**Kick-off: picking cell, six-axis arm with a rotary flexible parts feeder**

Builders of assembly lines for small plastic and metal goods change parts several times a week. They want loose parts tipped in, shaken apart, found by their own camera and picked by an arm, with no tooling made for each part. We plan 300 cells a year.

**Site.** Dry factory hall, 5 to 40 °C. Both units bolt to one table of at most 1,000 × 1,000 mm. The feeder takes four M8 at 90° on a 536 mm circle, the arm four M10 on a 150 mm square. Together they weigh at most 75 kg. The feeder gets 230 V, at most 500 W, and air at 6 bar. The arm's controller stands elsewhere.

**Feeder.** It carries 7 kg of parts, typically 32 × 11 × 11 mm, at 150°/s or more. It must turn parts over, and light at least 120 × 100 mm from below for the camera. Each carrying handle bears 400 N. Anything above the rim bears 200 N from someone leaning on it.

**Arm.**
- Reach from waist axis to wrist centre: at least 550 mm. It must reach the whole lit area with a 150 mm gripper pointing straight down.
- Load: usually 1 kg, at most 4 kg, and then slower.
- Every axis 400°/s or faster; waist at least ±150°.
- Repeatability ±0.03 mm.
- Tool face to ISO 9409-1-31.5-4-M5, bearing 120 N downward.
- Four air lines and nine signal wires (30 V, 1 A) for the gripper, with nothing outside the arm that can catch.
- When the line's two-channel stop opens, the arm holds its load.

**Means.** We have an assembly hall, a machine shop and a sheet-metal shop. Regular suppliers cover founding, forging, moulding, extrusion, welding, gear cutting, printing, heat treatment, plating, painting, harnesses and electronics.

The designer's answer:

### What the brief asks of each axis

The worst pose is the arm stretched level with 4 kg. I put the upper arm at 4.5 kg, the elbow at 3.5, the forearm at 2.5 and the wrist at 0.7, all estimates until castings are weighed. The load's centre lies 44 mm beyond the flange.

Links of 260 and 260 mm, with the shoulder axis 100 mm ahead of the waist, reach 620 mm to the wrist centre. The flange is 68 mm further.

| Axis | Need | Drive, rated / peak |
|---|---|---|
| J1 waist | 3.9 kg m² to 450°/s in 0.25 s: 123 N m | 70 / 127 N m |
| J2 shoulder | load 4 × 9.81 × 0.632 = 25, links 28: 53 N m | 70 / 127 |
| J3 elbow | load 4 × 9.81 × 0.372 = 15, links 6: 21 N m | 25 / 56 |
| J4 roll | 4 × 9.81 × 0.112 = 4.4 N m | 7 / 21 |
| J5 bend | 4.4 N m | 5.5 / 8.3 |
| J6 flange | load 50 mm off axis: 2 N m | 3.5 / 8.3 |

J2's 400 W motor gives 1.27 × 48/30 × 50 × 0.7 = 71 N m, close to its gear's average limit of 72.

### Fitting an arm beside a drum

The drum is 510 mm across and the waist stands 442 mm from its axis. The shoulder with its covers sweeps 177 mm, which leaves 10 mm to the drum's skin and 8 to the nearest screw head in it. The layout covers about 735 × 890 mm of table, connectors and handles included.

| Choice | Alternative | Why it loses here |
|---|---|---|
| J2 motor beside the reducer, with a belt | Motor in line with the reducer | It reaches 58 + 114 = 172 mm sideways and sweeps √(130² + 172²) = 216 mm; the drum leaves 187 |
| Strain-wave gears | Planetary gears | One arc minute of play at 588 mm is 0.17 mm, against ±0.03 |
| Cast links | Links milled from solid | The shoulder alone needs a 251 × 144 × 205 block, 20 kg |
| Flexible acetal disc | Rigid metal disc | It can neither be bulged from below nor pass the camera's light |

### A disc that throws parts

The disc is natural acetal, 1.5 mm thick and 464 mm across. It slides on an aluminium plate. A 20 mm air cylinder drives a hammer up through a slot. With its 10 mm stroke the hammer ends 3 mm above the disc's resting underside and throws the parts. The bracket slides 8 mm each way along a radius, so the striking point can be set.

An opal window lies 0.76 mm below the plate's face, so the disc never catches on it. It is lit from radius 79 to 222 mm and 124 mm wide.

The disc's edge runs 4 mm under the rim with 0.5 mm above it, which keeps parts out. It has 3 mm of radial play; 40 K of warming takes (110 − 23) × 10⁻⁶ × 232 × 40 = 0.8 mm. The diverter's wing has a return leg to the wall, so parts do not wedge when the disc reverses.

For the drive, 7 kg at a mean radius of 160 mm gives about 0.2 kg m². Reaching 180°/s in 0.2 s takes 3 N m, and friction another 69 × 0.25 × 0.16 = 3. A hollow direct-drive motor of 15 N m does this without a gearbox.

### Joints built on the bench

Each reducer, with housing, input shaft and pulley (at J6 a mitre gear), forms a cartridge that goes in from outside. At J2, J3 and J5 the far cheek carries a second bearing. Its outer ring slides, so that only the reducer's crossed rollers fix the link sideways.

J6's motor sits in the forearm and drives through mitre gears ahead of the reducer, so their play is divided by 50 at the flange.

J1's stop is a 14 mm pin meeting a buffer at radius 78 mm. Peak torque gives 127 / 0.078 = 1.6 kN, and 187 MPa in the pin where it leaves its boss. It is tempered tough, so that in a full-speed crash it bends rather than snaps.

### Pieces at 300 a year

| Pieces | Material | Process and what it asks |
|---|---|---|
| Six arm links | A356 | Sand cast: draft, 5 mm general walls, 1.5 mm stock on milled faces |
| Seven covers | ABS | Moulded from five tools; upper-arm and forearm covers fit both sides |
| Housings, waist ring, journals, motor support, hub pieces, hammer, bar posts, tubes, pilots | 6061 | Turned, most drilled on the mill |
| Feeder base, support ring, rim | 6061 | Routed from plate |
| Columns | 6061 | Sawn, both ends milled in one holding |
| Slide plate, window frame, guard, motor plates, panel | 5052 | Laser cut; panel bent |
| Skins, rim bars, diverter | 304 | Laser cut, rolled or bent, polished |
| Harness clamps; disc shim | 304 | Laser cut; clamps bent |
| Handles; guard posts | 304 | Bent rod; turned |
| Brackets and arm plates | DC01 | Laser cut, bent where needed, zinc plated or powder coated |
| Disc; window | Acetal; acrylic | Laser cut from sheet |
| Shafts, stop pin | 42CrMo4 | Turned, flats milled; shafts ground |
| Tool flange | 303 | Turned, drilled, reamed |
| Two circuit boards | FR4 | Etched and placed |

Bought: arm motors with brakes and absolute encoders, the disc's motor, reducers, bearings, belts, pulleys, cylinder, valve, regulator, backlight, servo driver, power supply, connectors and screws.

### Wires that turn with the arm

The harness rises through a 23 mm tube in the waist, passes the hollow journals of J2 and J3, and goes through an 18 mm tube in J4. It is held on both sides of each of these joints. Between clamps it has free length: 510 mm at J1 for 170° of twist, and 405 mm at J4 for 200°. Loose, greased, fine-stranded cores take that twist better than jacketed cables. Nine user wires and four 4 mm air tubes end on top of the forearm.

### Assembly and service

The feeder's drive, striker and electronics go on the base plate. The deck with columns, control panel and slide plate is built separately and set over them on dowels. A shim sets the disc's seat, then disc, rim and skins follow.

The arm grows from base to wrist, and the harness is drawn in before the covers close. It unplugs at the base, so it can be replaced without cutting. Changing the disc means taking out the hub, post and top skin screws and lifting the rim. That is slow, and it is the price of the covered edge.

### Verdicts

- **Volume, 300 a year:** the processes suit 1,800 castings and 2,100 covers a year; shop and assembly hours per cell are still to be worked out.
- **Table and bolt patterns:** met, about 735 × 890 mm.
- **Mass, 75 kg:** 67 kg estimated; to be weighed.
- **Feeder power, 500 W:** driver 400 W plus supply 50 W, before losses; to be measured. Air is used at 6 bar.
- **5 to 40 °C:** disc clearance met, as warming and run-out take 0.8 mm each of its 3; the rest to be tested.
- **7 kg of parts, 150°/s:** met, 180°/s with 6 of the motor's 15 N m. No piece is shaped to one kind of part. Turning parts over is to be tested with real parts.
- **Lit area:** met, a full 134 × 124 mm rectangle.
- **Handle, 400 N:** met; 400 × 128 / 4 / 201 mm³ = 64 MPa in the middle of the grip, and 400 × 36 / 2 / 191 mm³ = 38 MPa at the tapped foot from its lean, where 304 yields at about 205. Each foot's M6 screw takes 200 + 7,200 / 6.35 = 1,330 N, of a proof load of 19 kN.
- **200 N above the rim:** met by the rim bars, to be tested on the guard. Loaded right beside its lip, a rim bar sees 200 × 11.7 × 73.7 / 85.4 / 13.9 = 145 MPa, against about 205. The guard, loaded at its inner edge 131 mm from the outer posts, sees 200 × 131 / 227 = 115 MPa there if 60 mm of its width works. The middle post, 28 mm behind that line, then holds it down with about 930 N, which gives a mean of 1,130 × 226 / 4 / 616 = 104 MPa across the plate. Both are under the metal's 190, but the peaks at the posts are not known and have to be worked out before release.
- **Reach:** met, 620 mm. The furthest lit corner is 540 mm from the waist; with a 150 mm gripper it needs 479 of the 520 mm beyond J2.
- **4 kg:** met for holding with the load's centre 44 mm beyond the flange, where J5 sees 4.4 + 0.2 of its 5.5 N m. Held level, 4 kg may lie at most 5.3 / 39.2 − 0.068 = 0.067 m out, so the weight and centre of the 150 mm gripper with its part must be settled first. Above 1 kg the controller lowers speed and acceleration until every drive keeps to its rated torque on average and to its peak at any moment.
- **400°/s:** met, 450 at the slowest axes, J1 and J2: 6,000 rpm × 6 / 50 × 30 / 48.
- **Waist ±150°:** met, ±170°.
- **±0.03 mm:** to be tested, once the errors of reducers and belts have been added up at the stretched tool.
- **Tool face:** pattern met. **120 N:** J1's bearing sees about 125 N m against 156. J5 sees 8.2 plus 0.2 from the wrist against 8.3, so it is missed by about 1 % with the flange level. A J6 housing and shaft 2 mm shorter, with shorter screws into the wrist, would bring the tool face to 66 mm from J5: 120 × 0.066 + 0.2 = 8.1 N m. J2 alone can lower the wrist onto a rim bar, so the controller's zones there have to be worked out for that length first. J5 too would bear that only briefly, and with just 2 % in hand the first wrist must be weighed to confirm it. J2, J3 and J4 bear it only briefly, since their 99, 45 and 8 N m exceed the rated torque. The buyer has to say how long the force lasts; unless it is brief, J2 to J5 need larger drives, so shoulder, upper arm and elbow wait for that answer too.
- **Gripper lines, nothing outside:** met up to the forearm's fittings, missed beyond them, where the gripper's own leads run outside past J5 and J6. Question to the buyer: may they stay outside over that stretch, or is a hollow wrist worth larger, heavier reducers at J5 and J6 and a new drive between them? Twist life is to be tested.
- **Stop:** every arm motor has a brake, and the feeder's driver has safe torque off; to be tested. J2's brake must hold 53 / 50 × 30 / 48 = 0.66 N m, about half its motor's rated torque.

Known weak spots: the forearm folds between the upper arm's cheeks only while J4 is within 3° of level, so the controller otherwise keeps J3 between −24 and 202°. The wrist axes have no hard stops; an overrun at J4 would strain the harness, so elbow and forearm need a trailing stop there before release. A full-speed crash uses up the stops of J1 to J3. The first castings must be sectioned for voids in their thick places.

The model below has neither the shorter J6 housing and shaft nor a hollow wrist. I am holding back the release of wrist and forearm until J4 has its stop, that housing and shaft are shortened and the buyer has answered on the 120 N and on the gripper's leads, since a hollow wrist would replace housing and shaft, and its larger J5 reducer would need a new forearm casting.

design.py (build123d, millimetres) builds the pieces and their assembly, and ends with product, the parts list, where each made piece names the folder of its shop programs. Its other words: bodies: what moves as one, the first standing still; joins: how the copies of a body hold; joints: a tree, each at 0 in the pose drawn; couples: gears, screws, belts and cables; cables: drawn only; order: each copy with the way it comes from, and how far; show: about six seconds of the product at work; stands: false if it is held, hung or bolted down; mounted: what a wall, door or bench holds; bends: pressed aside as the other moves; carries: the load of its use; yearly: how many are made in a year; spec: the ratings, loads, sizes and flows of such a product; drives: what moves each axis; tools: tool points with their payload. Part 1 of 5:

FILE: design.py
"""Six-axis arm with a rotary flexible parts feeder."""

import math
from functools import cache, partial
from types import SimpleNamespace as Sizes

from build123d import *


# ---------------------------------------------------------------- shop standards
PITCH = {2.5: 0.45, 3: 0.5, 4: 0.7, 5: 0.8, 6: 1, 8: 1.25}
TAP_DRILL = {2.5: 2.05, 3: 2.5, 4: 3.3, 5: 4.2, 6: 5, 8: 6.8}
CLEAR = {2.5: 2.9, 3: 3.4, 4: 4.5, 5: 5.5, 6: 6.6, 8: 9, 10: 11}
COUNTERBORE = {2.5: 5, 3: 6.5, 4: 8, 5: 10, 6: 11}
CLINCH_NUT, CLINCH_STANDOFF, CLINCH_STUD = 5.4, 4.2, 4  # holes for self-clinching M4 nuts, M3 standoffs and M4 studs
FINE = 1  # pitch of the threads of sockets and air fittings
LEAD = 0.5  # lead-in of seats and spigots
SLIP, EASY = 0.04, 0.15  # play of a pilot in a bored seat and in a milled one, taken off the spigot
TIGHT = 0.01  # grip of a bearing on its journal; miniature bearings and outer rings take half
SLIDING, PRESSED = 0.02, 0.04  # play of an outer ring that floats; grip of a plug in a casting
STOCK = 1.5  # machining stock on the castings
DRAFT, POCKET_DRAFT = 0.02, 0.035  # per mm of depth
THIN, SHEET, PLATE, THICK = 1.52, 1.9, 3.04, 4.76  # stock gauges

# ---------------------------------------------------------------- feeder
DRUM_R, RIM_TOP, BOWL_R = 255, 275, 228
FRAME_R = DRUM_R - THIN
DECK_R = FRAME_R - 0.25
FOOT_R, FOOT_T, FOOT_HOLE_R = 278, 12.7, 268
SKIN_GROOVE = Sizes(w=2.5, depth=2)
SEAM, SEAM_EAR = 47.5, 8.5  # degrees: the control skin's edges to each side of the panel, and the width of its ears
SEAM_LAP, BAND_GAP = 5, 1.5  # degrees: the main skin under each of those edges, and the joint of its top band under an ear
CONTROL_SKIN_R, CONTROL_SKIN_TOP = DRUM_R + THIN, 242
SKIN_SCREW_Z, SEAM_SCREW_Z = 256, (40, 80, 120, 160, 200)
SKIN_SCREW_ANGLES, COLUMN_ANGLES = (270, 315, 0, 45, 90), (135, 225, 315, 45)
SEAM_ANGLES = COLUMN_ANGLES[:2]
VENTS = Sizes(angle=277, half=19, z=(36, 45, 54), w=4.5)
DISC_TOP, DISC_T = 250, 1.5
# The disc's edge runs in a rebate under the rim. Of its 3 mm of play, run-out takes 0.8 and 40 K of warming 0.8.
REBATE = Sizes(lap=4, play=3, gap=0.5)
DISC_R = BOWL_R + REBATE.lap
# The shim's gauge, from none to 1.52, is picked at assembly so that the disc's seat lies 0.1 to 0.4 over the slide plate.
DISC_SHIM, SLIDE_BORE = 0.76, 140
SLIDE_Z, RING_T = 243.5, 18
RIM_Z, RING_Z = SLIDE_Z + THICK, SLIDE_Z - RING_T
COLUMN, COLUMN_R = 19.05, 243.75
COLUMN_DOWEL = Sizes(d=3, l=8, at=(-5.5, 5.5))
DECK = Sizes(bc=484, screws=8, start=15, dowel=(5, 20), dowel_in=9, dowel_angle=170)
HUB = Sizes(d=105, top_d=68, h=14, spigot=60, bore=34, bc=50, cap=39)
DISC_MOTOR = Sizes(d=190, z=85, h=110, rotor=15, bore=70, pilot=84, foot_bc=140, top_bc=130)
SUPPORT = Sizes(d=122, flange=160, t=12, spigot=90, bc=106)
DRIVING = Sizes(flange=150, t=10, top=12)
WINDOW = Sizes(angle=135, inner=76, outer=225, l=130, t=4, lap=3, frame=14, margin=2, screws=(105, 175), countersink=9.4)  # lit from the hub to the wall
LIGHT = Sizes(w=152, l=140, h=11, z=212.5, leg=70, foot=26, pitch=44)
# At full stroke the hammer bulges the disc 3 mm upward, which throws the parts.
STRIKER = Sizes(r=185, z=194.5, body=36, h=30, rod=10, stroke=10, pitch=25.5, hammer=24, hammer_h=12, w=50, top=48, foot=32, slide=16)
DRIVER = Sizes(y=-135, w=140, t=55, h=150, z=30, bracket=110, foot=26, pitch=80)
SUPPLY = Sizes(angle=65, r=165, l=99, w=82, h=30, pitch=110)
INTERFACE = Sizes(angle=215, r=160, l=90, w=60, holes=(82, 52), lift=10,
                  plugs={"supply": (-26, 22), "backlight": (-6, 22), "valve": (10, 22), "driver": (26, 22), "signals": (0, -22)})
PANEL = Sizes(x=-255.5, w=71.4, tab=28, screw_x=-236, screw_pitch=44, gauge_z=194, regulator_z=148, inlet_z=100, socket_z=64, air_z=38, air_y=-22, socket_pitch=32)
HANDLE = Sizes(d=12.7, span=128, y=-260, leg=28, lean=70, r=19, reach=6, thread=12)
POST_R = 241
GUARD = Sizes(post=12.7, h=52, angles=(-24, 4, 32), arc=(-28, 39), r=253, corners=((82, 78), (85, -40)))
BAR = Sizes(angles=(95.5, 293.5), half_angle=12, post=15.875, h=20, l=116, w=16, t=2.28, edge=11, lip=62, drop=19, lip_x=-10.3, pitch=13, screw_z=-10)
BAR_R, BAR_HALF = POST_R * math.cos(math.radians(BAR.half_angle)), POST_R * math.sin(math.radians(BAR.half_angle))
BLADE = Sizes(w=24, h=43, wing=40, wing_h=20, angle=24, gap=1)
BLADE_RETURN = 36  # the leg from the tip of the wing back to the wall, which sheds parts when the disc reverses
PART = Sizes(l=32, w=11)
PARTS_LYING = [(-176, 87, -25), (-159, 114, -11), (-108, 125, -5), (-171, 16, -17), (-135, 15, -25), (-125, 46, -11), (-153, -33, -31),
               (-86, 15, -25), (-92, -37, -11), (-117, -90, -31), (-33, 117, -5), (20, 130, -25), (109, 48, -25), (93, 6, -11),
               (123, -19, -17), (180, 32, -25), (159, -30, -31), (84, -57, -5), (66, -95, -17), (31, -131, -25), (67, -155, -11),
               (5, -176, -31), (-2, -93, -5), (-59, -126, -25), (-70, -77, -11), (106, 116, -17), (76, 110, -17)]
PARTS_STANDING = [(-152, 73, -11), (-112, 19, 15), (-82, 73, 3), (-11, 129, 3), (50, 126, 9), (136, 22, -11), (144, -2, 15), (183, -29, 9), (-54, -176, 3)]

# ---------------------------------------------------------------- arm: axes
WAIST_AT, BASE_YAW = (300, 325), 250
WAIST_Z = 122  # top of the waist ring
J2_X, J2_Z, UPPER_ARM, FOREARM, FLANGE_X = 100, 158, 260, 260, 68
POSE = {"J1": -57, "J2": 29, "J3": -23, "J4": 3, "J5": -31, "J6": 0}
RANGE = {"J1": (-170, 170), "J2": (-160, 65), "J3": (-51, 225), "J4": (-200, 200), "J5": (-135, 135), "J6": (-360, 360)}
OVERRUN = 2  # degrees from the end of J2's and J3's range to the hard stop

# ---------------------------------------------------------------- arm: drives
# Strain-wave units, 50 : 1. z = 0 is the face of the circular spline, and the output face lies at -length.
# The gear sets are listed sizes: the long high-torque cup of size 25 (as CSG-25-50: 72 N m average, 127 peak) and, for J3, of size 20
# (as CSG-20-50: 44 and 73, and 10,000 hours at 33), the flat cup of size 20 for J4 (as CSD-20-50: 24 and 39) and size 11 (5.5 and 8.3).
# The gear maker builds them into units with a hollow wave generator and a crossed-roller bearing to these faces, as it does for makers of arms;
# size 25's bearing takes 156 N m in steady running and 460 at rest.
# The output's bore lets a press sleeve through to the inner ring of the input shaft's inner bearing.
REDUCTION = 50
BEARINGS = {"684": (4, 9, 4), "686": (6, 13, 5), "6805": (25, 37, 7), "6806": (30, 42, 7), "6807": (35, 47, 7), "6811": (55, 72, 9)}
SIZE_25 = Sizes(name="25", od=86, length=48, stand=3, case_bc=78, case_n=12, case_m=4, pilot=67, spigot=2, o_ring=69, cup=63, wave=(-12, -3),
                out_d=64, out_bore=33, out_t=14, out_bc=51, out_n=8, out_m=5, inner="6806", outer="6807", bore=27, seat=33, flat=15.5, collar=38, seal=50, pin=(4, 10),
                flange=103, flange_z=(4, 10), flange_bc=95, flange_n=12, flange_m=4, hub=58, bearing_z=3.5, end=14, pulley_z=15, teeth=48, wide=14, belt=12,
                grams=(560, 200, 230, 45, 130))
SIZE_20 = Sizes(name="20", od=70, length=28, stand=3, case_bc=64, case_n=8, case_m=3, pilot=53.5, spigot=2, o_ring=55, cup=51, wave=(-10, -3),
                out_d=54, out_bore=28, out_t=12, out_bc=44, out_n=12, out_m=3, inner="6805", outer="6806", bore=22, seat=28, flat=13, collar=32, seal=0, pin=(3, 8),
                flange=87, flange_z=(4, 10), flange_bc=79, flange_n=4, flange_m=4, hub=51, bearing_z=3.5, end=14, pulley_z=15, teeth=45, wide=10, belt=6,
                grams=(215, 105, 130, 19, 65))
# The long cup stands out through J3's cheek, which pilots it by the circular spline itself; the housing sits over its end like a cap.
SIZE_20_LONG = Sizes(**vars(SIZE_20) | dict(name="20 long", od=SIZE_20.od - SLIP, length=41, spigot=0, wave=(-9, -2), flange_z=(-4, 5), bearing_z=0.5, end=10.5, pulley_z=11.5, wide=9,
                                            grams=(365, 105, 130, 30, 65)))
SIZE_11 = Sizes(name="11", od=42, length=18, stand=2, case_bc=36, case_n=6, case_m=2.5, pilot=30, spigot=1.5, o_ring=0, cup=28, wave=(-6, -2),
                out_d=27, out_bore=5, out_t=10, out_bc=13, out_n=6, out_m=3, inner="684", outer="686", bore=0, seat=5, flat=2.1, collar=8, seal=0, pin=(2.5, 6),
                flange=54, flange_z=(2, 5), flange_bc=48.5, flange_n=6, flange_m=2.5, hub=19, bearing_z=-0.5, end=7, pulley_z=9, teeth=26, wide=8, belt=6,
                grams=(44, 46, 45, 6, 15))
J1_REACH, J6_REACH = 13, 16  # how much further out the outer bearing sits in these two joints
SEAL_T, O_RING_CORD, OUT_PILOT = 4, 1.5, {"25": 2, "20": 2, "20 long": 2, "11": 1.5}
# An input shaft is fixed by its inner bearing. The outer one slides in its seat against a wave spring, which takes up the stack's 0.2 each way.
WAVE_SPRINGS = {"6807": Sizes(d=46.5, bore=41.5, t=0.5, waves=4, free=2.7, fitted=1.5, newtons=105),
                "6806": Sizes(d=41.5, bore=36.5, t=0.4, waves=4, free=2.7, fitted=1.5, newtons=80),
                "686": Sizes(d=12.7, bore=10.3, t=0.12, waves=3, free=1.6, fitted=1, newtons=7)}
CENTRING = Sizes(head=2, lap=2.5, nose=3.5, dowel=(SIZE_11.out_bore, 8))  # the plugs that centre the outputs of J2 and J3, and the dowel that centres J5's
DIAMOND = Sizes(land=0.3, flank=30)  # the pins that clock the reducers' cases: the width of a land per mm of diameter, and the angle of the flanks
# Lengths are those of listed motors with brake and absolute encoder; their shafts are ordered cut to "out", with a flat and a key of that width.
# "land" is the outline with which the motor's aluminium plate lies on the link, on heat-transfer compound: some 1000 mm2 at J2 and J3, or 0.1 K/W.
MOTOR_400 = Sizes(watts=400, square=60, length=114, pilot=50, bc=70, n=4, m=5, shaft=14, out=25, key=5, plate=THICK, plate_w=62, plate_l=90, ear=38, ear_w=20, slot_m=5, grams=1700,
                  land=[(0, 0, 40)])
FRAME_40 = dict(square=40, pilot=30, bc=46, n=2, m=3, shaft=8, plate=PLATE, plate_w=40, plate_l=64, ear=26.5, ear_w=14, slot_m=3)
MOTOR_150 = Sizes(watts=150, length=106, out=25, key=3, grams=900, land=[(0, -8, 24), (8, -8, 24), (8, 8, 24), (0, 8, 24)], **FRAME_40)
MOTOR_100 = Sizes(watts=100, length=101.4, out=15.5, key=3, grams=640, land=None, **FRAME_40)
MOTOR_50 = Sizes(watts=50, length=87.4, out=13.5, key=0, grams=530, land=None, **FRAME_40)
TENSION = 1.5  # a motor plate slides so far each way
BELT_PITCH, BELT_T = 3, 1.3
MITRE = Sizes(module=0.8, teeth=20, face=3.2, back=16, hub=12, bore=5)
BUFFER, SMALL_BUFFER = Sizes(m=8, d=14, h=9, stud=16, key=5), Sizes(m=6, d=12, h=7, stud=8, key=4)
# J1's pin is tough, not hard. At 11 kN it bends, 30 above the buffer, and so takes the 113 J of the stretched, loaded arm at full speed
# in 10 mm, or 8 degrees; its boss then bears 145 MPa. A bent pin is sawn off, and a new one dropped in from above.
STOP_PIN = Sizes(d=14, l=80, tip=9, tip_l=9, z=1, flat=6, flat_l=10, screw_z=70, screw=(6, 10))
J1_TUBE = Sizes(d=25.5, bore=23, flange=41, t=3, bc=34)
J4_TUBE = Sizes(d=20.5, bore=18, flange=36, t=3, bc=29, grip=15.4)
ZERO_PIN = 4  # with J1, J2 or J3 at 0 a pin of this size, and at J5 one of 3, drops through a reamed hole in one link into one in the next

# ---------------------------------------------------------------- arm: links
# An outline is a list of circles (x, z, radius) that it runs round anticlockwise; a negative radius is hollow.
WALL = 5
BASE = Sizes(flange=180, flange_t=18, bolt_pitch=150, r=81, top=102, deck=13, neck_top=95, box_front=-114, box_back=-232, box_half=62, box_top=192,
             motor_x=-153, recess=6, plate_x=-230, plate_z=101, plate=(100, 158), window=(90, 138), screws=(90, 146), boss=(14, 11), clamp=-70)
BASE_PADS = Sizes(angle=70, w=18, z=(72, 92), r=86)
BASE_FLOOR_SCREWS = [(x, side * y) for x, y in ((53, 53), (-110, 55), (-223, 55)) for side in (-1, 1)]
BASE_DOWELS = [(77, 52), (77, -52)]
BASE_SOCKETS = Sizes(power_z=101, z=62, pitch=44, air_z=40, air_pitch=18, earth=(0, 27))
POWER_SOCKET = Sizes(flange=(93, 43), t=5, holes=(83, 32), hood=(73, 43), h=29, cut_out=(66, 35), tail=12)  # heavy-duty housing, size 10 B
HARNESS_PLUG = Sizes(x=-166, y=30, w=34, h=16, l=20, foot=2, wall=1.5, inside=10, out=12)  # the two connectors on the floor plate
BATTERY = Sizes(l=72, w=48, holes=(64, 40), z=145, standoff=8, plug=(-22, -17), cell=(-26, 6), pegs=((2.75, 6), (49.23, -6)), peg=2.64)
RING = Sizes(d=172, t=20, collar=104, cup=108, bc=138, pin=(68, 13), stop_r=78, stops=range(0, 360, 45), zero=(-42, -60))  # the further threads let the user narrow J1's range
BODY_Y, CHEEK_Y, SEAT_Y, RIM_Y, COVER_Y = 53, 55, 62, 72, 91  # half widths of shoulder and upper arm
TRAY_WALL, COVER_WALL, COVER_BEVEL, COVER_SEAT = 4, 2.5, 9, 9
CASE_Y, J3_CASE_Y = SEAT_Y - SIZE_25.flange_z[0], SEAT_Y - SIZE_20_LONG.flange_z[0]
JOURNAL = Sizes(bearing="6811", bore=47, pilot=73, flange=88, t=6, bc=81, n=4, float=1)  # the outer ring slides in its seat
CLAMP = Sizes(w=10, inside=26, h=15, pitch=46, l=56, y=69)

J2_R, LOBE_R = 57, 52
SHOULDER = Sizes(bottom=10, floor=18, top=122, back=-68, front=62, motor=(2, 84), boss=(-94, 16, 35, 80), lug=(8, 20), lid=(92, 92), lid_x=-13, lid_screws=(80, 80), hatch=(62, 68), clamp=(46, 117, 37))
SHOULDER_RIB, SHOULDER_TAP = Sizes(y=40, w=10, x=64, top=50), (-58, 26)
SHOULDER_CHEEK = [(*SHOULDER.motor, LOBE_R), (90, 63, -30), (J2_X, J2_Z, J2_R), (9, 180, -30)]
SHOULDER_SCREWS = [(-45, 90, 172), (30, 46, 305), (82.5, 97, 288), (36, 158, 141)]  # x, z and the way that the notch opens

J3_R = 52
UPPER = Sizes(top=135, motor=(-3, 100), scoop_r=62, scoop_z=76, scoop_slope=25, corners=((20, 32), (24, 20)), clamp=(10, 141, 45), taps=(60, 110))
UPPER_CHEEK = [(-11, 107, 38), (11, 107, 38), (149, 205, -100), (0, UPPER_ARM, J3_R), (-149, 205, -100)]
UPPER_BODY = [(0, 0, J2_R), (70.5, 66, -20), (28, 122, 20), (-28, 122, 20), (-70.5, 66, -20)]
UPPER_SCREWS = [(44.5, 128, 0), (-44.5, 128, 180), (47, 254, 357), (-47, 254, 183)]
J2_BUFFER = (40.5, 64)  # on the upper arm; forward, it meets the hollow under the shoulder's left cheek
# Backward, both cheeks of the upper arm land on pads in the hollows of the shoulder's: 4 MPa under the drive's peak torque and the loaded arm's weight.
PAD = Sizes(l=48, w=16, t=6, y=63.5, start=-3, screws=(26, 39), screw_y=59)
J3_STOP_R, J3_BOLT_HEAD = 56, 10
J3_JOURNAL_ANGLE = 45  # the harness comes in between two of its screws

ELBOW = Sizes(front=64, back=-60, top=54, bottom=-79, half=47, flat=34, boss=46, motor_x=33.5, motor_z=-52, cover=-90, lamp=(6, 16), taps=(18, 32))
ELBOW_PAD = Sizes(x=-28, l=44, w=40, top=55.5, holes=(32, 28))  # for the user's valves
BRIDGE = Sizes(y=-6, z=43, pitch=20, w=12, bottom=-28)  # carries the harness loop behind the elbow
ELBOW_SCREWS = [(41, 28, 0), (-41, 28, 180), (41, -52, 0), (-41, -52, 180)]

FORE = Sizes(back=66, half=41, seat=36.5, gap=30, root=184, faced=197, cover=54.5, cover_front=53.5, crease=172, wall=3.5, motor_x=150, motor_z=20.5,
             user_x=118, user_z=45, air_y=(-24, -13, 13, 24), plug=50)
FORE_OUTLINE = [(68.5, -39, 4), (128, -18, 30), (172, -18, 30), (248, -114, -80), (FOREARM, 0, 34), (248, 114, -80), (172, 18, 30), (128, 18, 30), (68.5, 39, 4)]
PLUG_WINDOW, J5_ZERO_R = Sizes(x=119, l=26, w=30), 24  # a finger reaches the motors' plugs through these windows
FORE_SCREWS = [(71, 0, 180), (181, 43, 75), (181, -43, 285), (249, 29, 95), (249, -29, 265), (291, 0, 0)]

WRIST = Sizes(r=32, half=29, nose=33, nose_d=57, out_y=15, floor=11, bore=20, journal_bc=25, housing_d=58, flange_t=8)
ISO_FLANGE = Sizes(bc=31.5, m=5, pin=5, recess=20, depth=6)  # ISO 9409-1-31.5-4-M5


# ================================================================ ways of drawing
def facing(origin, way, across):
    return Plane(origin=origin, z_dir=way, x_dir=across).location


def up(z, x=0, y=0):
    return Pos(x, y, z)


def down(z, x=0, y=0):
    return facing((x, y, z), (0, 0, -1), (1, 0, 0))


def left(y, x=0, z=0):
    return facing((x, y, z), (0, 1, 0), (1, 0, 0))


def right(y, x=0, z=0):
    return facing((x, -y, z), (0, -1, 0), (1, 0, 0))


def front(x, y=0, z=0):
    return facing((x, y, z), (1, 0, 0), (0, 1, 0))


def back(x, y=0, z=0):
    return facing((x, y, z), (-1, 0, 0), (0, 1, 0))


def turn(angle):
    return Rot(0, 0, angle)


def polar(r, angle):
    return r * math.cos(math.radians(angle)), r * math.sin(math.radians(angle))


def circle_of(face, bc, n, start=None):
    """n places on a bolt circle of that face; the first stands half a step round unless start says where."""
    return [face * Pos(*polar(bc / 2, (180 / n if start is None else start) + k * 360 / n)) for k in range(n)]


def corners_of(face, length, width):
    return [face * Pos(x * length / 2, y * width / 2) for x in (-1, 1) for y in (-1, 1)]


def pair_of(face, pitch):
    return [face * Pos(0, y * pitch / 2) for y in (-1, 1)]


def raised(places, by):
    return [place * Pos(0, 0, by) for place in places]


def box_outline(x0, x1, z0, z1, r):
    return [(x0 + r, z0 + r, r), (x1 - r, z0 + r, r), (x1 - r, z1 - r, r), (x0 + r, z1 - r, r)]


def centred(length, width, r, x=0, z=0):
    return box_outline(x - length / 2, x + length / 2, z - width / 2, z + width / 2, r)


def tangent(first, second):
    """The ends of the straight by which an outline runs from one circle to the next."""
    (a, ra), (b, rb) = ((Vector(x, y), r) for x, y, r in (first, second))
    angle = math.atan2((b - a).Y, (b - a).X) - math.acos((ra - rb) / (b - a).length)
    out = Vector(math.cos(angle), math.sin(angle))
    return a + out * ra, b + out * rb


def outline(circles, inset=0):
    """The face inside an outline of circles and their common tangents."""
    rounds = [(x, y, r - inset) for x, y, r in circles]
    if len(rounds) == 1:
        return Face(Wire.make_circle(rounds[0][2], Plane(Vector(rounds[0][:2]))))
    lines = [tangent(a, b) for a, b in zip(rounds, rounds[1:] + rounds[:1])]
    edges = []
    for (p, q), (start, _) in zip(lines, lines[1:] + lines[:1]):
        edges += [Edge.make_line(p, q), Edge.make_tangent_arc(q, q - p, start)]
    return Face(Wire(edges))


SIDEWAYS = Plane(origin=(0, 0, 0), x_dir=(1, 0, 0), z_dir=(0, -1, 0))


def prism(circles, rows, across=True, edge=0):
    """An outline lofted through rows of (height, inset): along y if across, else along z. edge rounds both ends."""
    planes = [SIDEWAYS.offset(-h) if across else Plane.XY.offset(h) for h, _ in rows]
    with BuildPart() as body:
        loft([plane.location * outline(circles, inset) for plane, (_, inset) in zip(planes, rows)], ruled=True)
        if edge:
            layers = body.edges().group_by(Axis.Y if across else Axis.Z)
            fillet(layers[0] + layers[-1], edge)
    return body.part


def drafted(circles, half, edge=0, inset=0):
    """A body that leaves the sand to both sides of y = 0."""
    return prism(circles, [(-half, inset), (0, inset - half * DRAFT), (half, inset)], edge=edge)


def section(points, plane=Plane.XY):
    """A polygon of points (x, y); a third number breaks that corner, and a negative one rounds it."""
    with BuildSketch() as sketch:
        Polygon(*(p[:2] for p in points), align=None)
        for x, y, size in (p for p in points if len(p) == 3):
            corner = sketch.vertices().sort_by_distance((x, y))[0]
            chamfer(corner, size) if size > 0 else fillet(corner, -size)
    return plane.location * sketch.face()


def turned(points):
    """A body of revolution about z, from its half section of (radius, z)."""
    with BuildPart() as body:
        revolve(section(points, Plane.XZ), Axis.Z)
    return body.part


def sleeve(inner, outer, z0, z1):
    return turned([(inner / 2, z0), (outer / 2, z0), (outer / 2, z1), (inner / 2, z1)])


def bent_section(points, t, plane):
    """The section of a strip along that middle line, bent to an inside radius of one and a quarter thicknesses."""
    path = [Vector(*p) for p in points]
    normals = [Vector(-(b - a).Y, (b - a).X).normalized() for a, b in zip(path, path[1:])]
    sides = {1: [], -1: []}
    for p, before, after in zip(path, normals[:1] + normals, normals + normals[-1:]):
        bend = before.cross(after).Z
        for side, found in sides.items():
            q = p + (before + after) * (side * t / 2 / (1 + before.dot(after)))
            found.append((q.X, q.Y, -t * (1.25 if bend * side > 0 else 2.25)) if abs(bend) > 1e-9 else (q.X, q.Y))
    return section(sides[-1] + sides[1][::-1], plane)


def place(tool, places, mode=Mode.ADD):
    with Locations(*places):
        add(tool, mode=mode)


def bore(places, d, depth, lead=0, above=0):
    """Flat-bottomed holes into the faces at those places; above clears what stands over the face."""
    mouth = [(d / 2, -lead), (d / 2 + lead, 0)] if lead else []
    place(turned([(0, -depth), (d / 2, -depth), *mouth, *([(d / 2 + lead, above)] if above or not lead else []), (0, above)]), places, Mode.SUBTRACT)


def tap(places, m, depth, above=0):
    """Blind tapped holes, drilled two and a half pitches deeper than the thread."""
    r, end = TAP_DRILL[m] / 2, depth + 2.5 * PITCH[m]
    place(turned([(0, -end - r * math.tan(math.radians(20))), (r, -end), (r, -depth), (m / 2, -depth), (m / 2, above), (0, above)]), places, Mode.SUBTRACT)


def thread(places, m, depth, pitch=None):
    """Holes that are tapped right through a wall; pitch if the thread is not a coarse one."""
    place(turned([(0, -depth), (m / 2, -depth), (m / 2, 0), (0, 0)]), places, Mode.SUBTRACT)


def ream(places, d, depth, through=True):
    """Reamed holes for pins; a blind one is drilled 1.5 deeper."""
    r, drill = d / 2, d / 2 - 0.1
    end = [(0, -depth)] if through else [(0, -depth - 1.5 - drill * math.tan(math.radians(20))), (drill, -depth - 1.5), (drill, -depth)]
    place(turned([*end, (r, -depth), (r, 0), (0, 0)]), places, Mode.SUBTRACT)


def counterbore(places, m, head, depth):
    bore(places, CLEAR[m], depth)
    bore(places, COUNTERBORE[m], head)


def face_off(face, circles, height):
    """Mills away what stands over that face inside the outline."""
    extrude(face * outline(circles), height, dir=Plane(face).z_dir, mode=Mode.SUBTRACT)


def spot(places, d, height=2 * STOCK):
    bore(raised(places, height), d, height)


def slots(places, m, travel, depth):
    """Slots for screws of size m, along the x of each place."""
    for at in places:
        face_off(at * Pos(0, 0, -depth), [(-travel, 0, CLEAR[m] / 2), (travel, 0, CLEAR[m] / 2)], depth)


BOTTOM, TOP = (Align.CENTER, Align.CENTER, Align.MIN), (Align.CENTER, Align.CENTER, Align.MAX)


# ================================================================ feeder: where things sit
def outward(r, angle, z):
    return turn(angle) * front(r, 0, z)


COLUMNS = [turn(a) * Pos(COLUMN_R, 0) for a in COLUMN_ANGLES]
COLUMN_DOWELS = [at * Pos(*COLUMN_DOWEL.at) for at in COLUMNS]
DECK_SCREWS, DECK_DOWELS = circle_of(up(0), DECK.bc, DECK.screws, DECK.start), circle_of(up(0), DECK.bc, 2, DECK.dowel_angle)
HANDLES = [turn(a) * Pos(0, HANDLE.y, FOOT_T) for a in (0, 180)]
HANDLE_FEET = [at * down(-FOOT_T, x * HANDLE.span / 2) for at in HANDLES for x in (-1, 1)]
WINDOW_AT = turn(WINDOW.angle)
WINDOW_HOLES = [Pos(x, side * (WINDOW.l + WINDOW.frame) / 2) for x in WINDOW.screws for side in (-1, 1)]
WINDOW_SCREWS = [WINDOW_AT * at for at in WINDOW_HOLES]
LIGHT_AT = WINDOW_AT * Pos((WINDOW.inner + WINDOW.outer) / 2, 0)
LIGHT_LEGS = [LIGHT_AT * turn(a) * Pos(LIGHT.l / 2, 0, FOOT_T) for a in (90, 270)]
STRIKER_AT = Pos(STRIKER.r, 0, STRIKER.z)
STRIKER_WEB = STRIKER.body / 2 + 10
STRIKER_FOOT = [up(FOOT_T, STRIKER.r + x, STRIKER_WEB + STRIKER.foot - y) for x, y in ((-7, 7), (7, 17))]
VALVE_AT = right(-STRIKER_WEB, STRIKER.r, 90)
DRIVER_AT = Pos(0, DRIVER.y, FOOT_T) * turn(90)
SUPPLY_AT = turn(SUPPLY.angle) * Pos(SUPPLY.r, 0, FOOT_T)
INTERFACE_AT = turn(INTERFACE.angle) * Pos(INTERFACE.r, 0, FOOT_T) * turn(90)
EARTH_AT, BOND_AT = up(FOOT_T, -205, -50), up(FOOT_T, *polar(205, 207)) * turn(-76)
COLUMN_BOND = turn(COLUMN_ANGLES[1]) * back(COLUMN_R - COLUMN / 2, 0, SEAM_SCREW_Z[1]) * turn(90)
SKIN_BOND = outward(DRUM_R, COLUMN_ANGLES[3], SEAM_SCREW_Z[0])
PANEL_SCREWS = pair_of(Pos(PANEL.screw_x, 0), PANEL.screw_pitch)
BARS = [turn(a) * Pos(BAR_R, 0, RIM_TOP + BAR.h) for a in BAR.angles]
BAR_POSTS = [post for at in BARS for post in pair_of(at * Pos(0, 0, -BAR.h), 2 * BAR_HALF)]
GUARD_POSTS = [up(RIM_TOP, *polar(POST_R, a)) for a in GUARD.angles]


def leg_feet(at, foot, pitch):
    return pair_of(at * Pos(foot - 8, 0), pitch)


def on_panel(z, y=0):
    return back(PANEL.x, y, z)


# ================================================================ feeder: made pieces
def control_groove():
    """The control skin's groove, just outside the main skin's."""
    with BuildSketch() as plan:
        SlotArc(Edge.make_circle(CONTROL_SKIN_R - THIN / 2, start_angle=180 - SEAM, end_angle=180 + SEAM), SKIN_GROOVE.w)
    return plan.face()


def make_feeder_base():
    with BuildPart() as plate:
        Cylinder(FOOT_R, FOOT_T, align=BOTTOM)
        add(sleeve(2 * DRUM_R - THIN - SKIN_GROOVE.w, 2 * DRUM_R - THIN + SKIN_GROOVE.w, FOOT_T - SKIN_GROOVE.depth, FOOT_T), mode=Mode.SUBTRACT)
        extrude(up(FOOT_T) * control_groove(), SKIN_GROOVE.depth, dir=(0, 0, -1), mode=Mode.SUBTRACT)
        bore([up(FOOT_T)], SUPPORT.spigot, FOOT_T, LEAD)
        ream(raised(COLUMN_DOWELS, FOOT_T), COLUMN_DOWEL.d, COLUMN_DOWEL.l / 2 + 0.5, through=False)
        bore(circle_of(up(FOOT_T), 2 * FOOT_HOLE_R, 4, 0), CLEAR[8], FOOT_T)
        counterbore([at * down(0) for at in COLUMNS] + HANDLE_FEET + circle_of(down(0), SUPPORT.bc, 6), 6, 6.7, FOOT_T)
        counterbore([at * down(0) for at in PANEL_SCREWS], 4, 4.7, FOOT_T)
        # threads for what stands inside the drum
        feet = [hole for at in LIGHT_LEGS for hole in leg_feet(at, LIGHT.foot, LIGHT.pitch)] + leg_feet(DRIVER_AT, DRIVER.foot, DRIVER.pitch)
        thread(feet + STRIKER_FOOT, 5, FOOT_T)
        thread(pair_of(SUPPLY_AT, SUPPLY.pitch) + [EARTH_AT, BOND_AT], 4, FOOT_T)
        thread(corners_of(INTERFACE_AT, *INTERFACE.holes), 3, FOOT_T)
    return plate.part


def make_column():
    height = RING_Z - FOOT_T
    with BuildPart() as column:
        Box(COLUMN, COLUMN, height, align=BOTTOM)
        tap([down(0), up(height)], 6, 16)
        ream([Pos(*COLUMN_DOWEL.at) * end for end in (down(0), up(height))], COLUMN_DOWEL.d, COLUMN_DOWEL.l / 2)
        thread([front(COLUMN / 2, 0, z - FOOT_T) for z in SEAM_SCREW_Z], 4, COLUMN)
    return column.part


def make_support_ring():
    with BuildPart() as ring:
        add(sleeve(2 * BOWL_R, 2 * DECK_R, 0, RING_T))
        counterbore(raised(COLUMNS, RING_T), 6, 6.7, RING_T)
        counterbore(raised(PANEL_SCREWS, RING_T), 4, 4.7, RING_T)
        ream([at * down(0) for at in COLUMN_DOWELS], COLUMN_DOWEL.d, COLUMN_DOWEL.l / 2 + 0.5, through=False)
        ream(raised(DECK_DOWELS, RING_T), DECK.dowel[0], DECK.dowel_in, through=False)
        tap(raised(DECK_SCREWS, RING_T), 4, 10)
        thread(raised(GUARD_POSTS + BAR_POSTS, RING_T - RIM_TOP), 5, RING_T)
    return ring.part


def window_outline(ends=0, sides=0):
    """A strip across the track, closed by an arc at the wall; ends and sides widen it."""
    with BuildSketch() as plan:
        with Locations((WINDOW.inner - ends, 0)):
            Rectangle(WINDOW.outer, WINDOW.l + 2 * sides, align=(Align.MIN, Align.CENTER))
        Circle(WINDOW.outer + ends, mode=Mode.INTERSECT)
        fillet(plan.vertices(), 5 + min(ends, 0))
    return plan.face()


def make_slide_plate():
    with BuildPart() as plate:
        add(sleeve(SLIDE_BORE, 2 * DECK_R, 0, THICK))
        extrude(WINDOW_AT * window_outline(), THICK, dir=(0, 0, 1), mode=Mode.SUBTRACT)
        face_off(Pos(STRIKER.r, 0), [(x * STRIKER.slide / 2, 0, STRIKER.hammer / 2 + 2) for x in (-1, 1)], THICK)
        bore(raised(GUARD_POSTS + BAR_POSTS, THICK - RIM_TOP), CLEAR[5], THICK)
        bore(raised(DECK_DOWELS, THICK), DECK.dowel[0] + 0.3, THICK)
        with Locations(*raised(WINDOW_SCREWS + DECK_SCREWS, THICK)):
            CounterSinkHole(CLEAR[4] / 2, WINDOW.countersink / 2, THICK, 90)
    return plate.part


def make_window():
    """Thinner than the slide plate by more than both sheets stray, so that it never stands proud."""
    with BuildPart() as pane:
        extrude(window_outline(-0.5, -0.5), WINDOW.t, dir=(0, 0, 1))
    return pane.part


def make_window_frame():
    with BuildPart() as frame:
        extrude(window_outline(WINDOW.margin, WINDOW.frame), THICK, dir=(0, 0, 1))
        extrude(window_outline(-WINDOW.lap, -WINDOW.lap), THICK, dir=(0, 0, 1), mode=Mode.SUBTRACT)
        thread(raised(WINDOW_HOLES, THICK), 4, THICK)
    return frame.part


def make_rim():
    """It goes on over the disc, on two dowels, and the screws of the seven posts draw it down to the support ring."""
    lip, wall, (pin, pin_l) = DISC_TOP + REBATE.gap, DISC_R + REBATE.play, DECK.dowel
    with BuildPart() as rim:
        add(turned([(BOWL_R, lip), (wall, lip), (wall, RIM_Z), (FRAME_R, RIM_Z), (FRAME_R, RIM_TOP), (BOWL_R, RIM_TOP, 1)]))
        ream([at * down(RIM_Z) for at in DECK_DOWELS], pin, math.ceil(pin_l - DECK.dowel_in - THICK), through=False)
        bore(GUARD_POSTS + BAR_POSTS, CLEAR[5], RIM_TOP - RIM_Z)
        tap([outward(FRAME_R, a, SKIN_SCREW_Z) for a in SKIN_SCREW_ANGLES + SEAM_ANGLES], 4, 11)
    return rim.part


def make_disc():
    with BuildPart() as disc:
        add(sleeve(HUB.spigot + 0.3, 2 * DISC_R, 0, DISC_T))
    return disc.part


def make_disc_shim():
    with BuildPart() as shim:
        add(sleeve(HUB.spigot + 0.3, HUB.d, 0, DISC_SHIM))
    return shim.part


def make_motor_support():
    h, s, inner = DISC_MOTOR.z - FOOT_T, SUPPORT, DISC_MOTOR.pilot / 2
    spigot = (s.spigot - EASY) / 2
    with BuildPart() as support:
        add(turned([(inner, -3), (spigot, -3, LEAD), (spigot, 0), (s.d / 2, 0, LEAD), (s.d / 2, h - s.t), (s.flange / 2, h - s.t, LEAD), (s.flange / 2, h, LEAD), (inner, h, LEAD)]))
        bore(circle_of(up(h), DISC_MOTOR.foot_bc, 6), CLEAR[6], s.t)
        tap(circle_of(down(0), s.bc, 6), 6, 14)
    return support.part


def make_driving_flange():
    h, inner = DISC_TOP - DISC_T - DISC_SHIM - DISC_MOTOR.z - DISC_MOTOR.h, DISC_MOTOR.pilot / 2
    spigot, foot, top = (HUB.spigot - SLIP) / 2, DRIVING.flange / 2, h + DISC_T + 3
    with BuildPart() as flange:
        add(turned([(inner, 0, LEAD), (foot, 0, LEAD), (foot, DRIVING.t, LEAD), (HUB.d / 2, DRIVING.t), (HUB.d / 2, h, LEAD), (spigot, h), (spigot, top, LEAD),
                    (HUB.bore / 2, top), (HUB.bore / 2, h - DRIVING.top), (inner, h - DRIVING.top)]))
        bore(circle_of(up(DRIVING.t), DISC_MOTOR.top_bc, 6), CLEAR[6], DRIVING.t)
        tap(circle_of(up(top), HUB.bc, 4), 5, 12)
    return flange.part


def make_locking_flange():
    with BuildPart() as flange:
        add(turned([(HUB.spigot / 2, 0, LEAD), (HUB.d / 2, 0), (HUB.d / 2, 3.5), (HUB.top_d / 2, HUB.h), (HUB.bore / 2, HUB.h, LEAD), (HUB.bore / 2, 4), (HUB.spigot / 2, 4)]))
        counterbore(circle_of(up(HUB.h), HUB.bc, 4), 5, 5, HUB.h)
    return flange.part


def make_hub_cap():
    grip = HUB.bore / 2 + 0.04
    with BuildPart() as cap:
        add(turned([(0, -7), (grip, -7, LEAD), (grip, 0), (HUB.cap / 2, 0), (HUB.cap / 2, 1), (HUB.cap / 2 - 4, 3), (0, 3)]))
    return cap.part


def skin(r, first, last, low=FOOT_T - SKIN_GROOVE.depth, high=RIM_TOP):
    """A stretch of rolled skin of outside radius r, from one angle to another."""
    with BuildPart() as shell:
        revolve(section([(r - THIN, low), (r, low), (r, high), (r - THIN, high)], Plane(turn(first) * Plane.XZ.location)), Axis.Z, last - first)
    return shell.part


def vent(z):
    """A slot with round ends that runs round the drum."""
    r, start = VENTS.w / 2, VENTS.angle - VENTS.half
    with BuildPart() as slot:
        revolve(section([(FRAME_R - 1, z - r), (DRUM_R + 1, z - r), (DRUM_R + 1, z + r), (FRAME_R - 1, z + r)], Plane(turn(start) * Plane.XZ.location)), Axis.Z, 2 * VENTS.half)
        with Locations(*(outward(DRUM_R + 1, a, z) for a in (start, start + 2 * VENTS.half))):
            Cylinder(r, THIN + 2, align=TOP)
    return slot.part


SKIN_END, PANEL_TOP = 180 - SEAM + SEAM_LAP, RING_Z + 0.6
BAND_END = 360 - SKIN_END - BAND_GAP


def seam_screws(r, angle):
    return [outward(r, angle, z) for z in (*SEAM_SCREW_Z, SKIN_SCREW_Z)]


def make_main_skin():
    """Both upright edges lie on columns, under the control skin and its rows of screws; a band runs on round the rim."""
    with BuildPart() as shell:
        add(skin(DRUM_R, -SKIN_END, SKIN_END))
        add(skin(DRUM_R, SKIN_END, BAND_END, low=PANEL_TOP))
        bore([outward(DRUM_R, a, SKIN_SCREW_Z) for a in SKIN_SCREW_ANGLES] + [SKIN_BOND], CLEAR[4], 2 * THIN)
        bore([at for a in SEAM_ANGLES for at in seam_screws(DRUM_R, a)], CLEAR[4], 2 * THIN)
        add([vent(z) for z in VENTS.z], mode=Mode.SUBTRACT)
    return shell.part


def make_control_skin():
    with BuildPart() as shell:
        add(skin(CONTROL_SKIN_R, 180 - SEAM, 180 + SEAM, high=CONTROL_SKIN_TOP))
        add([skin(CONTROL_SKIN_R, ear, ear + SEAM_EAR, low=CONTROL_SKIN_TOP) for ear in (180 - SEAM, 180 + SEAM - SEAM_EAR)])
        bore([at for a in SEAM_ANGLES for at in seam_screws(CONTROL_SKIN_R, a)], CLEAR[4], 2 * THIN)
        face_off(front(-CONTROL_SKIN_R - 1), box_outline(-PANEL.w / 2 - 0.6, PANEL.w / 2 + 0.6, 0, PANEL_TOP, 1), 10)
    return shell.part


PANEL_SOCKETS = pair_of(on_panel(PANEL.socket_z) * turn(90), PANEL.socket_pitch)
AIR_INLET = on_panel(PANEL.air_z, PANEL.air_y)  # off centre, to clear the bolt that holds the feeder down
INLET_SCREWS = pair_of(on_panel(PANEL.inlet_z) * turn(90), 58)


def make_control_panel():
    x, low, high = PANEL.x + PLATE / 2, FOOT_T + PLATE / 2, RING_Z - PLATE / 2
    with BuildPart() as panel:
        extrude(bent_section([(PANEL.x + PANEL.tab, high), (x, high), (x, low), (PANEL.x + PANEL.tab, low)], PLATE, Plane.XZ), PANEL.w / 2, both=True)
        bore(raised(PANEL_SCREWS, FOOT_T + PLATE) + raised(PANEL_SCREWS, RING_Z), CLINCH_NUT, PLATE)
        thread([on_panel(PANEL.gauge_z)], 10, PLATE, FINE)
        bore([on_panel(PANEL.regulator_z)], 28.5, PLATE)
        face_off(on_panel(PANEL.inlet_z) * Pos(0, 0, -PLATE), centred(47.5, 28, 1.5), PLATE)
        thread(INLET_SCREWS, 3, PLATE)
        thread(PANEL_SOCKETS, 20, PLATE, FINE)
        thread([AIR_INLET], 12, PLATE, FINE)
    return panel.part


def make_handle():
    h = HANDLE
    rise = h.leg + h.r * math.tan(math.radians(h.lean / 2))
    slope = rise - h.leg + h.reach + h.r
    out, high = polar(slope, 90 - h.lean)
    half = [(h.span / 2, 0, 0), (h.span / 2, 0, rise), (h.span / 2, -out, rise + high)]
    with BuildPart() as handle:
        with BuildLine():
            FilletPolyline(*half, *((-x, y, z) for x, y, z in half[::-1]), radius=h.r)
        with BuildSketch(Plane(half[0])):
            Circle(h.d / 2)
        sweep()
        tap([down(0, x * h.span / 2) for x in (-1, 1)], 6, h.thread)
    return handle.part


def post(d, height):
    with BuildPart() as spacer:
        add(turned([(CLEAR[5] / 2, 0), (d / 2, 0, LEAD), (d / 2, height, LEAD), (CLEAR[5] / 2, height)]))
    return spacer.part


def make_guard_post():
    return post(GUARD.post, GUARD.h)


def make_bar_post():
    return post(BAR.post, BAR.h)


def make_guard():
    first, last = (polar(GUARD.r, a) for a in GUARD.arc)
    with BuildPart() as guard:
        with BuildSketch() as plan:
            with BuildLine():
                RadiusArc(first, last, -GUARD.r)
                Polyline(last, *GUARD.corners, first)
            make_face()
            fillet(plan.vertices(), 3)
        extrude(amount=THICK)
        bore(raised(GUARD_POSTS, THICK - RIM_TOP), CLEAR[5], THICK)
    return guard.part


BLADE_SCREWS = pair_of(back(BAR.lip_x, 0, BAR.screw_z) * turn(90), BAR.pitch)


def make_rim_bar():
    lip = BAR.lip_x + BAR.t / 2
    with BuildPart() as bar:
        extrude(outline(centred(BAR.w, BAR.l, 4, x=BAR.edge - BAR.w / 2)), BAR.t)
        extrude(bent_section([(0, BAR.t / 2), (lip, BAR.t / 2), (lip, -BAR.drop)], BAR.t, Plane.XZ), BAR.lip / 2, both=True)
        bore(pair_of(up(BAR.t), 2 * BAR_HALF), CLEAR[5], BAR.t)
        bore(BLADE_SCREWS, CLINCH_NUT, BAR.t)
    return bar.part


def make_diverter_blade():
    x, foot = BAR.lip_x - THIN / 2, DISC_TOP + BLADE.gap - RIM_TOP - BAR.h
    knee = BLADE.w / 2 + 4
    along, inward = polar(BLADE.wing, BLADE.angle)
    with BuildPart() as blade:
        extrude(bent_section([(x, -BLADE.w / 2), (x, knee), (x - inward, knee + along), (x - inward, knee + along + BLADE_RETURN)], THIN, Plane.XY.offset(foot)), BLADE.wing_h, dir=(0, 0, 1))
        with Locations((x, 0, foot)):
            Box(THIN, BLADE.w, BLADE.h, align=BOTTOM)
        slots(raised(BLADE_SCREWS, THIN), 4, 2, THIN)
    return blade.part


def angle_bracket(foot, height, width, t, pitch):
    """An upright whose face lies on x = 0, with its foot along +x."""
    with BuildPart() as bracket:
        extrude(bent_section([(t / 2, height), (t / 2, t / 2), (foot, t / 2)], t, Plane.XZ), width / 2, both=True)
        bore(leg_feet(up(t), foot, pitch), CLEAR[5], t)
    return bracket.part


LIGHT_SCREWS = pair_of(front(SHEET, 0, LIGHT.z + LIGHT.h / 2 - FOOT_T) * turn(90), LIGHT.pitch)
DRIVER_SCREWS = corners_of(front(SHEET, 0, DRIVER.z + DRIVER.h / 2 - FOOT_T), DRIVER.pitch, DRIVER.h - 30)


def make_light_leg():
    with BuildPart() as leg:
        add(angle_bracket(LIGHT.foot, LIGHT.z + LIGHT.h - FOOT_T, LIGHT.leg, SHEET, LIGHT.pitch))
        bore(LIGHT_SCREWS, CLEAR[4], SHEET)
    return leg.part


def make_driver_bracket():
    with BuildPart() as bracket:
        add(angle_bracket(DRIVER.foot, DRIVER.z + DRIVER.h - FOOT_T, DRIVER.bracket, SHEET, DRIVER.pitch))
        bore(DRIVER_SCREWS, CLEAR[4], SHEET)
    return bracket.part


STRIKER_SCREWS = circle_of(STRIKER_AT * down(-PLATE), STRIKER.pitch * math.sqrt(2), 2, 45)
VALVE_SCREWS = pair_of(VALVE_AT, 40)

def make_striker_bracket():
    web, top, foot = STRIKER_WEB + PLATE / 2, STRIKER.z - PLATE / 2, FOOT_T + PLATE / 2
    path = [(STRIKER_WEB - STRIKER.top, top), (web, top), (web, foot), (STRIKER_WEB + STRIKER.foot, foot)]
    with BuildPart() as bracket:
        extrude(bent_section(path, PLATE, Plane.YZ.offset(STRIKER.r)), STRIKER.w / 2, both=True)
        bore(STRIKER_SCREWS, CLEAR[5], PLATE)
        thread(VALVE_SCREWS, 3, PLATE)
        slots(raised(STRIKER_FOOT, PLATE), 5, STRIKER.slide / 2, PLATE)
    return bracket.part


def make_hammer():
    r, h = STRIKER.hammer / 2, STRIKER.hammer_h
    with BuildPart() as hammer:
        add(turned([(CLEAR[5] / 2, 0), (r, 0, LEAD), (r, h, -4), (COUNTERBORE[5] / 2, h), (COUNTERBORE[5] / 2, h - 6), (CLEAR[5] / 2, h - 6)]))
    return hammer.part


def bare_board(size):
    with BuildPart() as board:
        Box(size.l, size.w, 1.6, align=BOTTOM)
        bore(corners_of(up(1.6), *size.holes), 3.2, 1.6)
    return board.part


def make_interface_board():
    return bare_board(INTERFACE)


# ================================================================ arm: where things sit, each in the frame of its link
J1_CASE = down(WAIST_Z + SHOULDER.bottom + OUT_PILOT["25"] - SIZE_25.length)
J2_CASE, J3_CASE = left(CASE_Y, J2_X, J2_Z), left(J3_CASE_Y, 0, UPPER_ARM)
J4_CASE = back(ELBOW.front)
J5_CASE = left(WRIST.out_y + SIZE_11.length, FOREARM)
J6_CASE = back(FLANGE_X - WRIST.flange_t - SIZE_11.length)
BIG_PULLEY_Z, SMALL_PULLEY_Z = 11, 5.5  # from a motor's face to its pulley
J1_MOTOR = J1_CASE * Pos(BASE.motor_x, 0, SIZE_25.pulley_z + J1_REACH - BIG_PULLEY_Z)
J2_MOTOR = left(SEAT_Y, *SHOULDER.motor)
J3_MOTOR = left(SEAT_Y, *UPPER.motor) * turn(-90)
J4_MOTOR = front(ELBOW.motor_x, 0, ELBOW.motor_z) * turn(-90)
J5_MOTOR, J6_MOTOR = left(FORE.seat, FORE.motor_x, FORE.motor_z), right(FORE.seat, FORE.motor_x, -FORE.motor_z)
J5_BEARING_FACE = FORE.gap + 1 + BEARINGS["6806"][2]
J4_OUT = ELBOW.front + SIZE_20.length
FLOOR = {"25": 6, "20": 6, "20 long": 6, "11": WRIST.out_y - WRIST.floor}  # a link's thickness under the output screws
CONNECTOR_AT = back(BASE.plate_x, 0, BASE.plate_z)
LID_AT = up(SHOULDER.top, SHOULDER.lid_x)
SHOULDER_CLAMP, UPPER_CLAMP = (right(CLAMP.y, x, z) * turn(a) for x, z, a in (SHOULDER.clamp, UPPER.clamp))
BASE_CLAMP = up(BASE.recess, BASE.clamp)
POWER_PLUG_AT, SIGNAL_PLUG_AT = (up(BASE.recess, HARNESS_PLUG.x, side * HARNESS_PLUG.y) for side in (1, -1))
FLOOR_NUTS = [hole for at in (BASE_CLAMP, POWER_PLUG_AT, SIGNAL_PLUG_AT) for hole in pair_of(at, CLAMP.pitch)]
BRIDGE_AT = back(ELBOW.back)
BRIDGE_SCREWS = [back(ELBOW.back, side * BRIDGE.pitch / 2, BRIDGE.z) for side in (-1, 1)]
ELBOW_CLAMP = back(ELBOW.back - PLATE, BRIDGE.y)
J3_BUFFER = right(-CHEEK_Y, 0, UPPER_ARM - J3_STOP_R)
J3_TOUCH = OVERRUN + 2 * math.degrees(math.asin((SMALL_BUFFER.d + J3_BOLT_HEAD) / 4 / J3_STOP_R))
J3_BOLTS = [left(ELBOW.half, *polar(J3_STOP_R, -90 - end + side * J3_TOUCH)) for end, side in zip(RANGE["J3"], (1, -1))]
LAMP_AT = up(ELBOW.top - 1, *ELBOW.lamp)
USER_AT, AIR_AT = up(FORE.user_z, FORE.user_x), [up(FORE.user_z, FORE.user_x, y) for y in FORE.air_y]
J2_JOURNAL = right(SEAT_Y, J2_X, J2_Z) * turn(SHOULDER.clamp[2])
J3_JOURNAL = right(SEAT_Y, 0, UPPER_ARM) * turn(J3_JOURNAL_ANGLE)
ZERO_AT = Pos(0, JOURNAL.bc / 2)


def pad_seat(side):
    """On the drafted back of a shoulder's cheek, with x down its slope."""
    hollow, lobe = ((x, z, r + (RIM_Y + STOCK - PAD.y) * DRAFT) for x, z, r in (SHOULDER_CHEEK[-1], SHOULDER_CHEEK[0]))
    start, end = (Vector(p.X, side * PAD.y, p.Y) for p in tangent(hollow, lobe))
    slope = (end - start).normalized()
    return facing(start, (slope.Z, side * DRAFT, -slope.X), slope)


PAD_SCREWS = {side: [pad_seat(side) * Pos(x, side * (PAD.y - PAD.screw_y)) for x in PAD.screws] for side in (-1, 1)}


def ears(at, motor, in_line=False):
    """The two screws that hold a motor plate: beside the belt's line, or on it."""
    return [at * (Pos(side * motor.ear, 0) if in_line else Pos(0, side * motor.ear)) for side in (-1, 1)]


# ---------------------------------------------------------------- machined features that the links share
def output_pin(face, size):
    return face * Pos(max(size.out_bc / 2, 8.5), 0)


def case_pin(face, size):
    return circle_of(face, size.case_bc, size.case_n)[0]


def flange_pin(face, size):
    return face * Pos(size.flange_bc / 2, 0)


def tube_screws(face, tube):
    return circle_of(face, tube.bc, 4, 0)


def output_seat(case, size, spread, forked=False):
    """Face, pilot, dowel and screw holes for a reducer's output; case is where that reducer's z = 0 lies.
    In a fork the pilot is a hole through the floor, which is cut from the second bearing's side in one holding with that bearing's seat."""
    face, recess, floor = case * Pos(0, 0, -size.length), OUT_PILOT[size.name], FLOOR[size.name]
    spot([face * up(recess)], spread)
    bore(circle_of(face, size.out_bc, size.out_n), CLEAR[size.out_m], floor)
    if forked:
        bore([face * up(recess)], size.out_d + 1, recess)
        bore([output_pin(face, size)], size.pin[0] + 0.1, floor)
        bore([face * down(-floor)], size.out_bore, floor, LEAD) if size.bore else ream([face * down(-floor)], CENTRING.dowel[0], floor)
    else:
        bore([face * up(recess)], size.out_d, recess, LEAD)
        ream([output_pin(face, size)], size.pin[0], floor)


def tube_seat(case, size, tube):
    face = case * Pos(0, 0, -size.length)
    bore([face], tube.d + 0.5, FLOOR[size.name], 0.3)
    thread(tube_screws(face, tube), 3, FLOOR[size.name] + STOCK)


def output_screws(case, size):
    return circle_of(case * down(-size.length - FLOOR[size.name]), size.out_bc, size.out_n)


def flange_seat(face, flange, pilot, bc, n, m, depth):
    """The seat of a cartridge or journal in the floor of a cheek."""
    spot([face], flange + 1, RIM_Y - SEAT_Y)
    bore([face], pilot, depth, LEAD)
    thread(circle_of(face, bc, n), m, depth)


def cheek_bore(size):
    return size.od + 1 if size.spigot else round(size.od + SLIP)


def cartridge_seat(case, size, depth):
    flange_seat(case * Pos(0, 0, size.flange_z[0]), size.flange, cheek_bore(size), size.flange_bc, size.flange_n, size.flange_m, depth)
    ream([flange_pin(case * up(size.flange_z[0]), size)], size.pin[0], depth)


def journal_seat(face):
    flange_seat(face, JOURNAL.flange, JOURNAL.pilot, JOURNAL.bc, JOURNAL.n, 4, SEAT_Y - CHEEK_Y)
    ream([face * ZERO_AT], ZERO_PIN, SEAT_Y - CHEEK_Y)


def support_seat(journal_angle):
    """The sliding seat of the support bearing in the right side of a barrel, and the hole for the zero pin."""
    _, outer, wide = BEARINGS[JOURNAL.bearing]
    bore([right(BODY_Y)], outer, wide + JOURNAL.float, LEAD)
    bore([right(BODY_Y)], outer - 5, wide + 5)
    ream([right(BODY_Y) * turn(journal_angle) * ZERO_AT], ZERO_PIN, 5, through=False)


def has_ears(motor):
    """Whether the plate's two ends reach beyond its land."""
    return not motor.land or max(y + r for _, y, r in motor.land) < motor.plate_l / 2
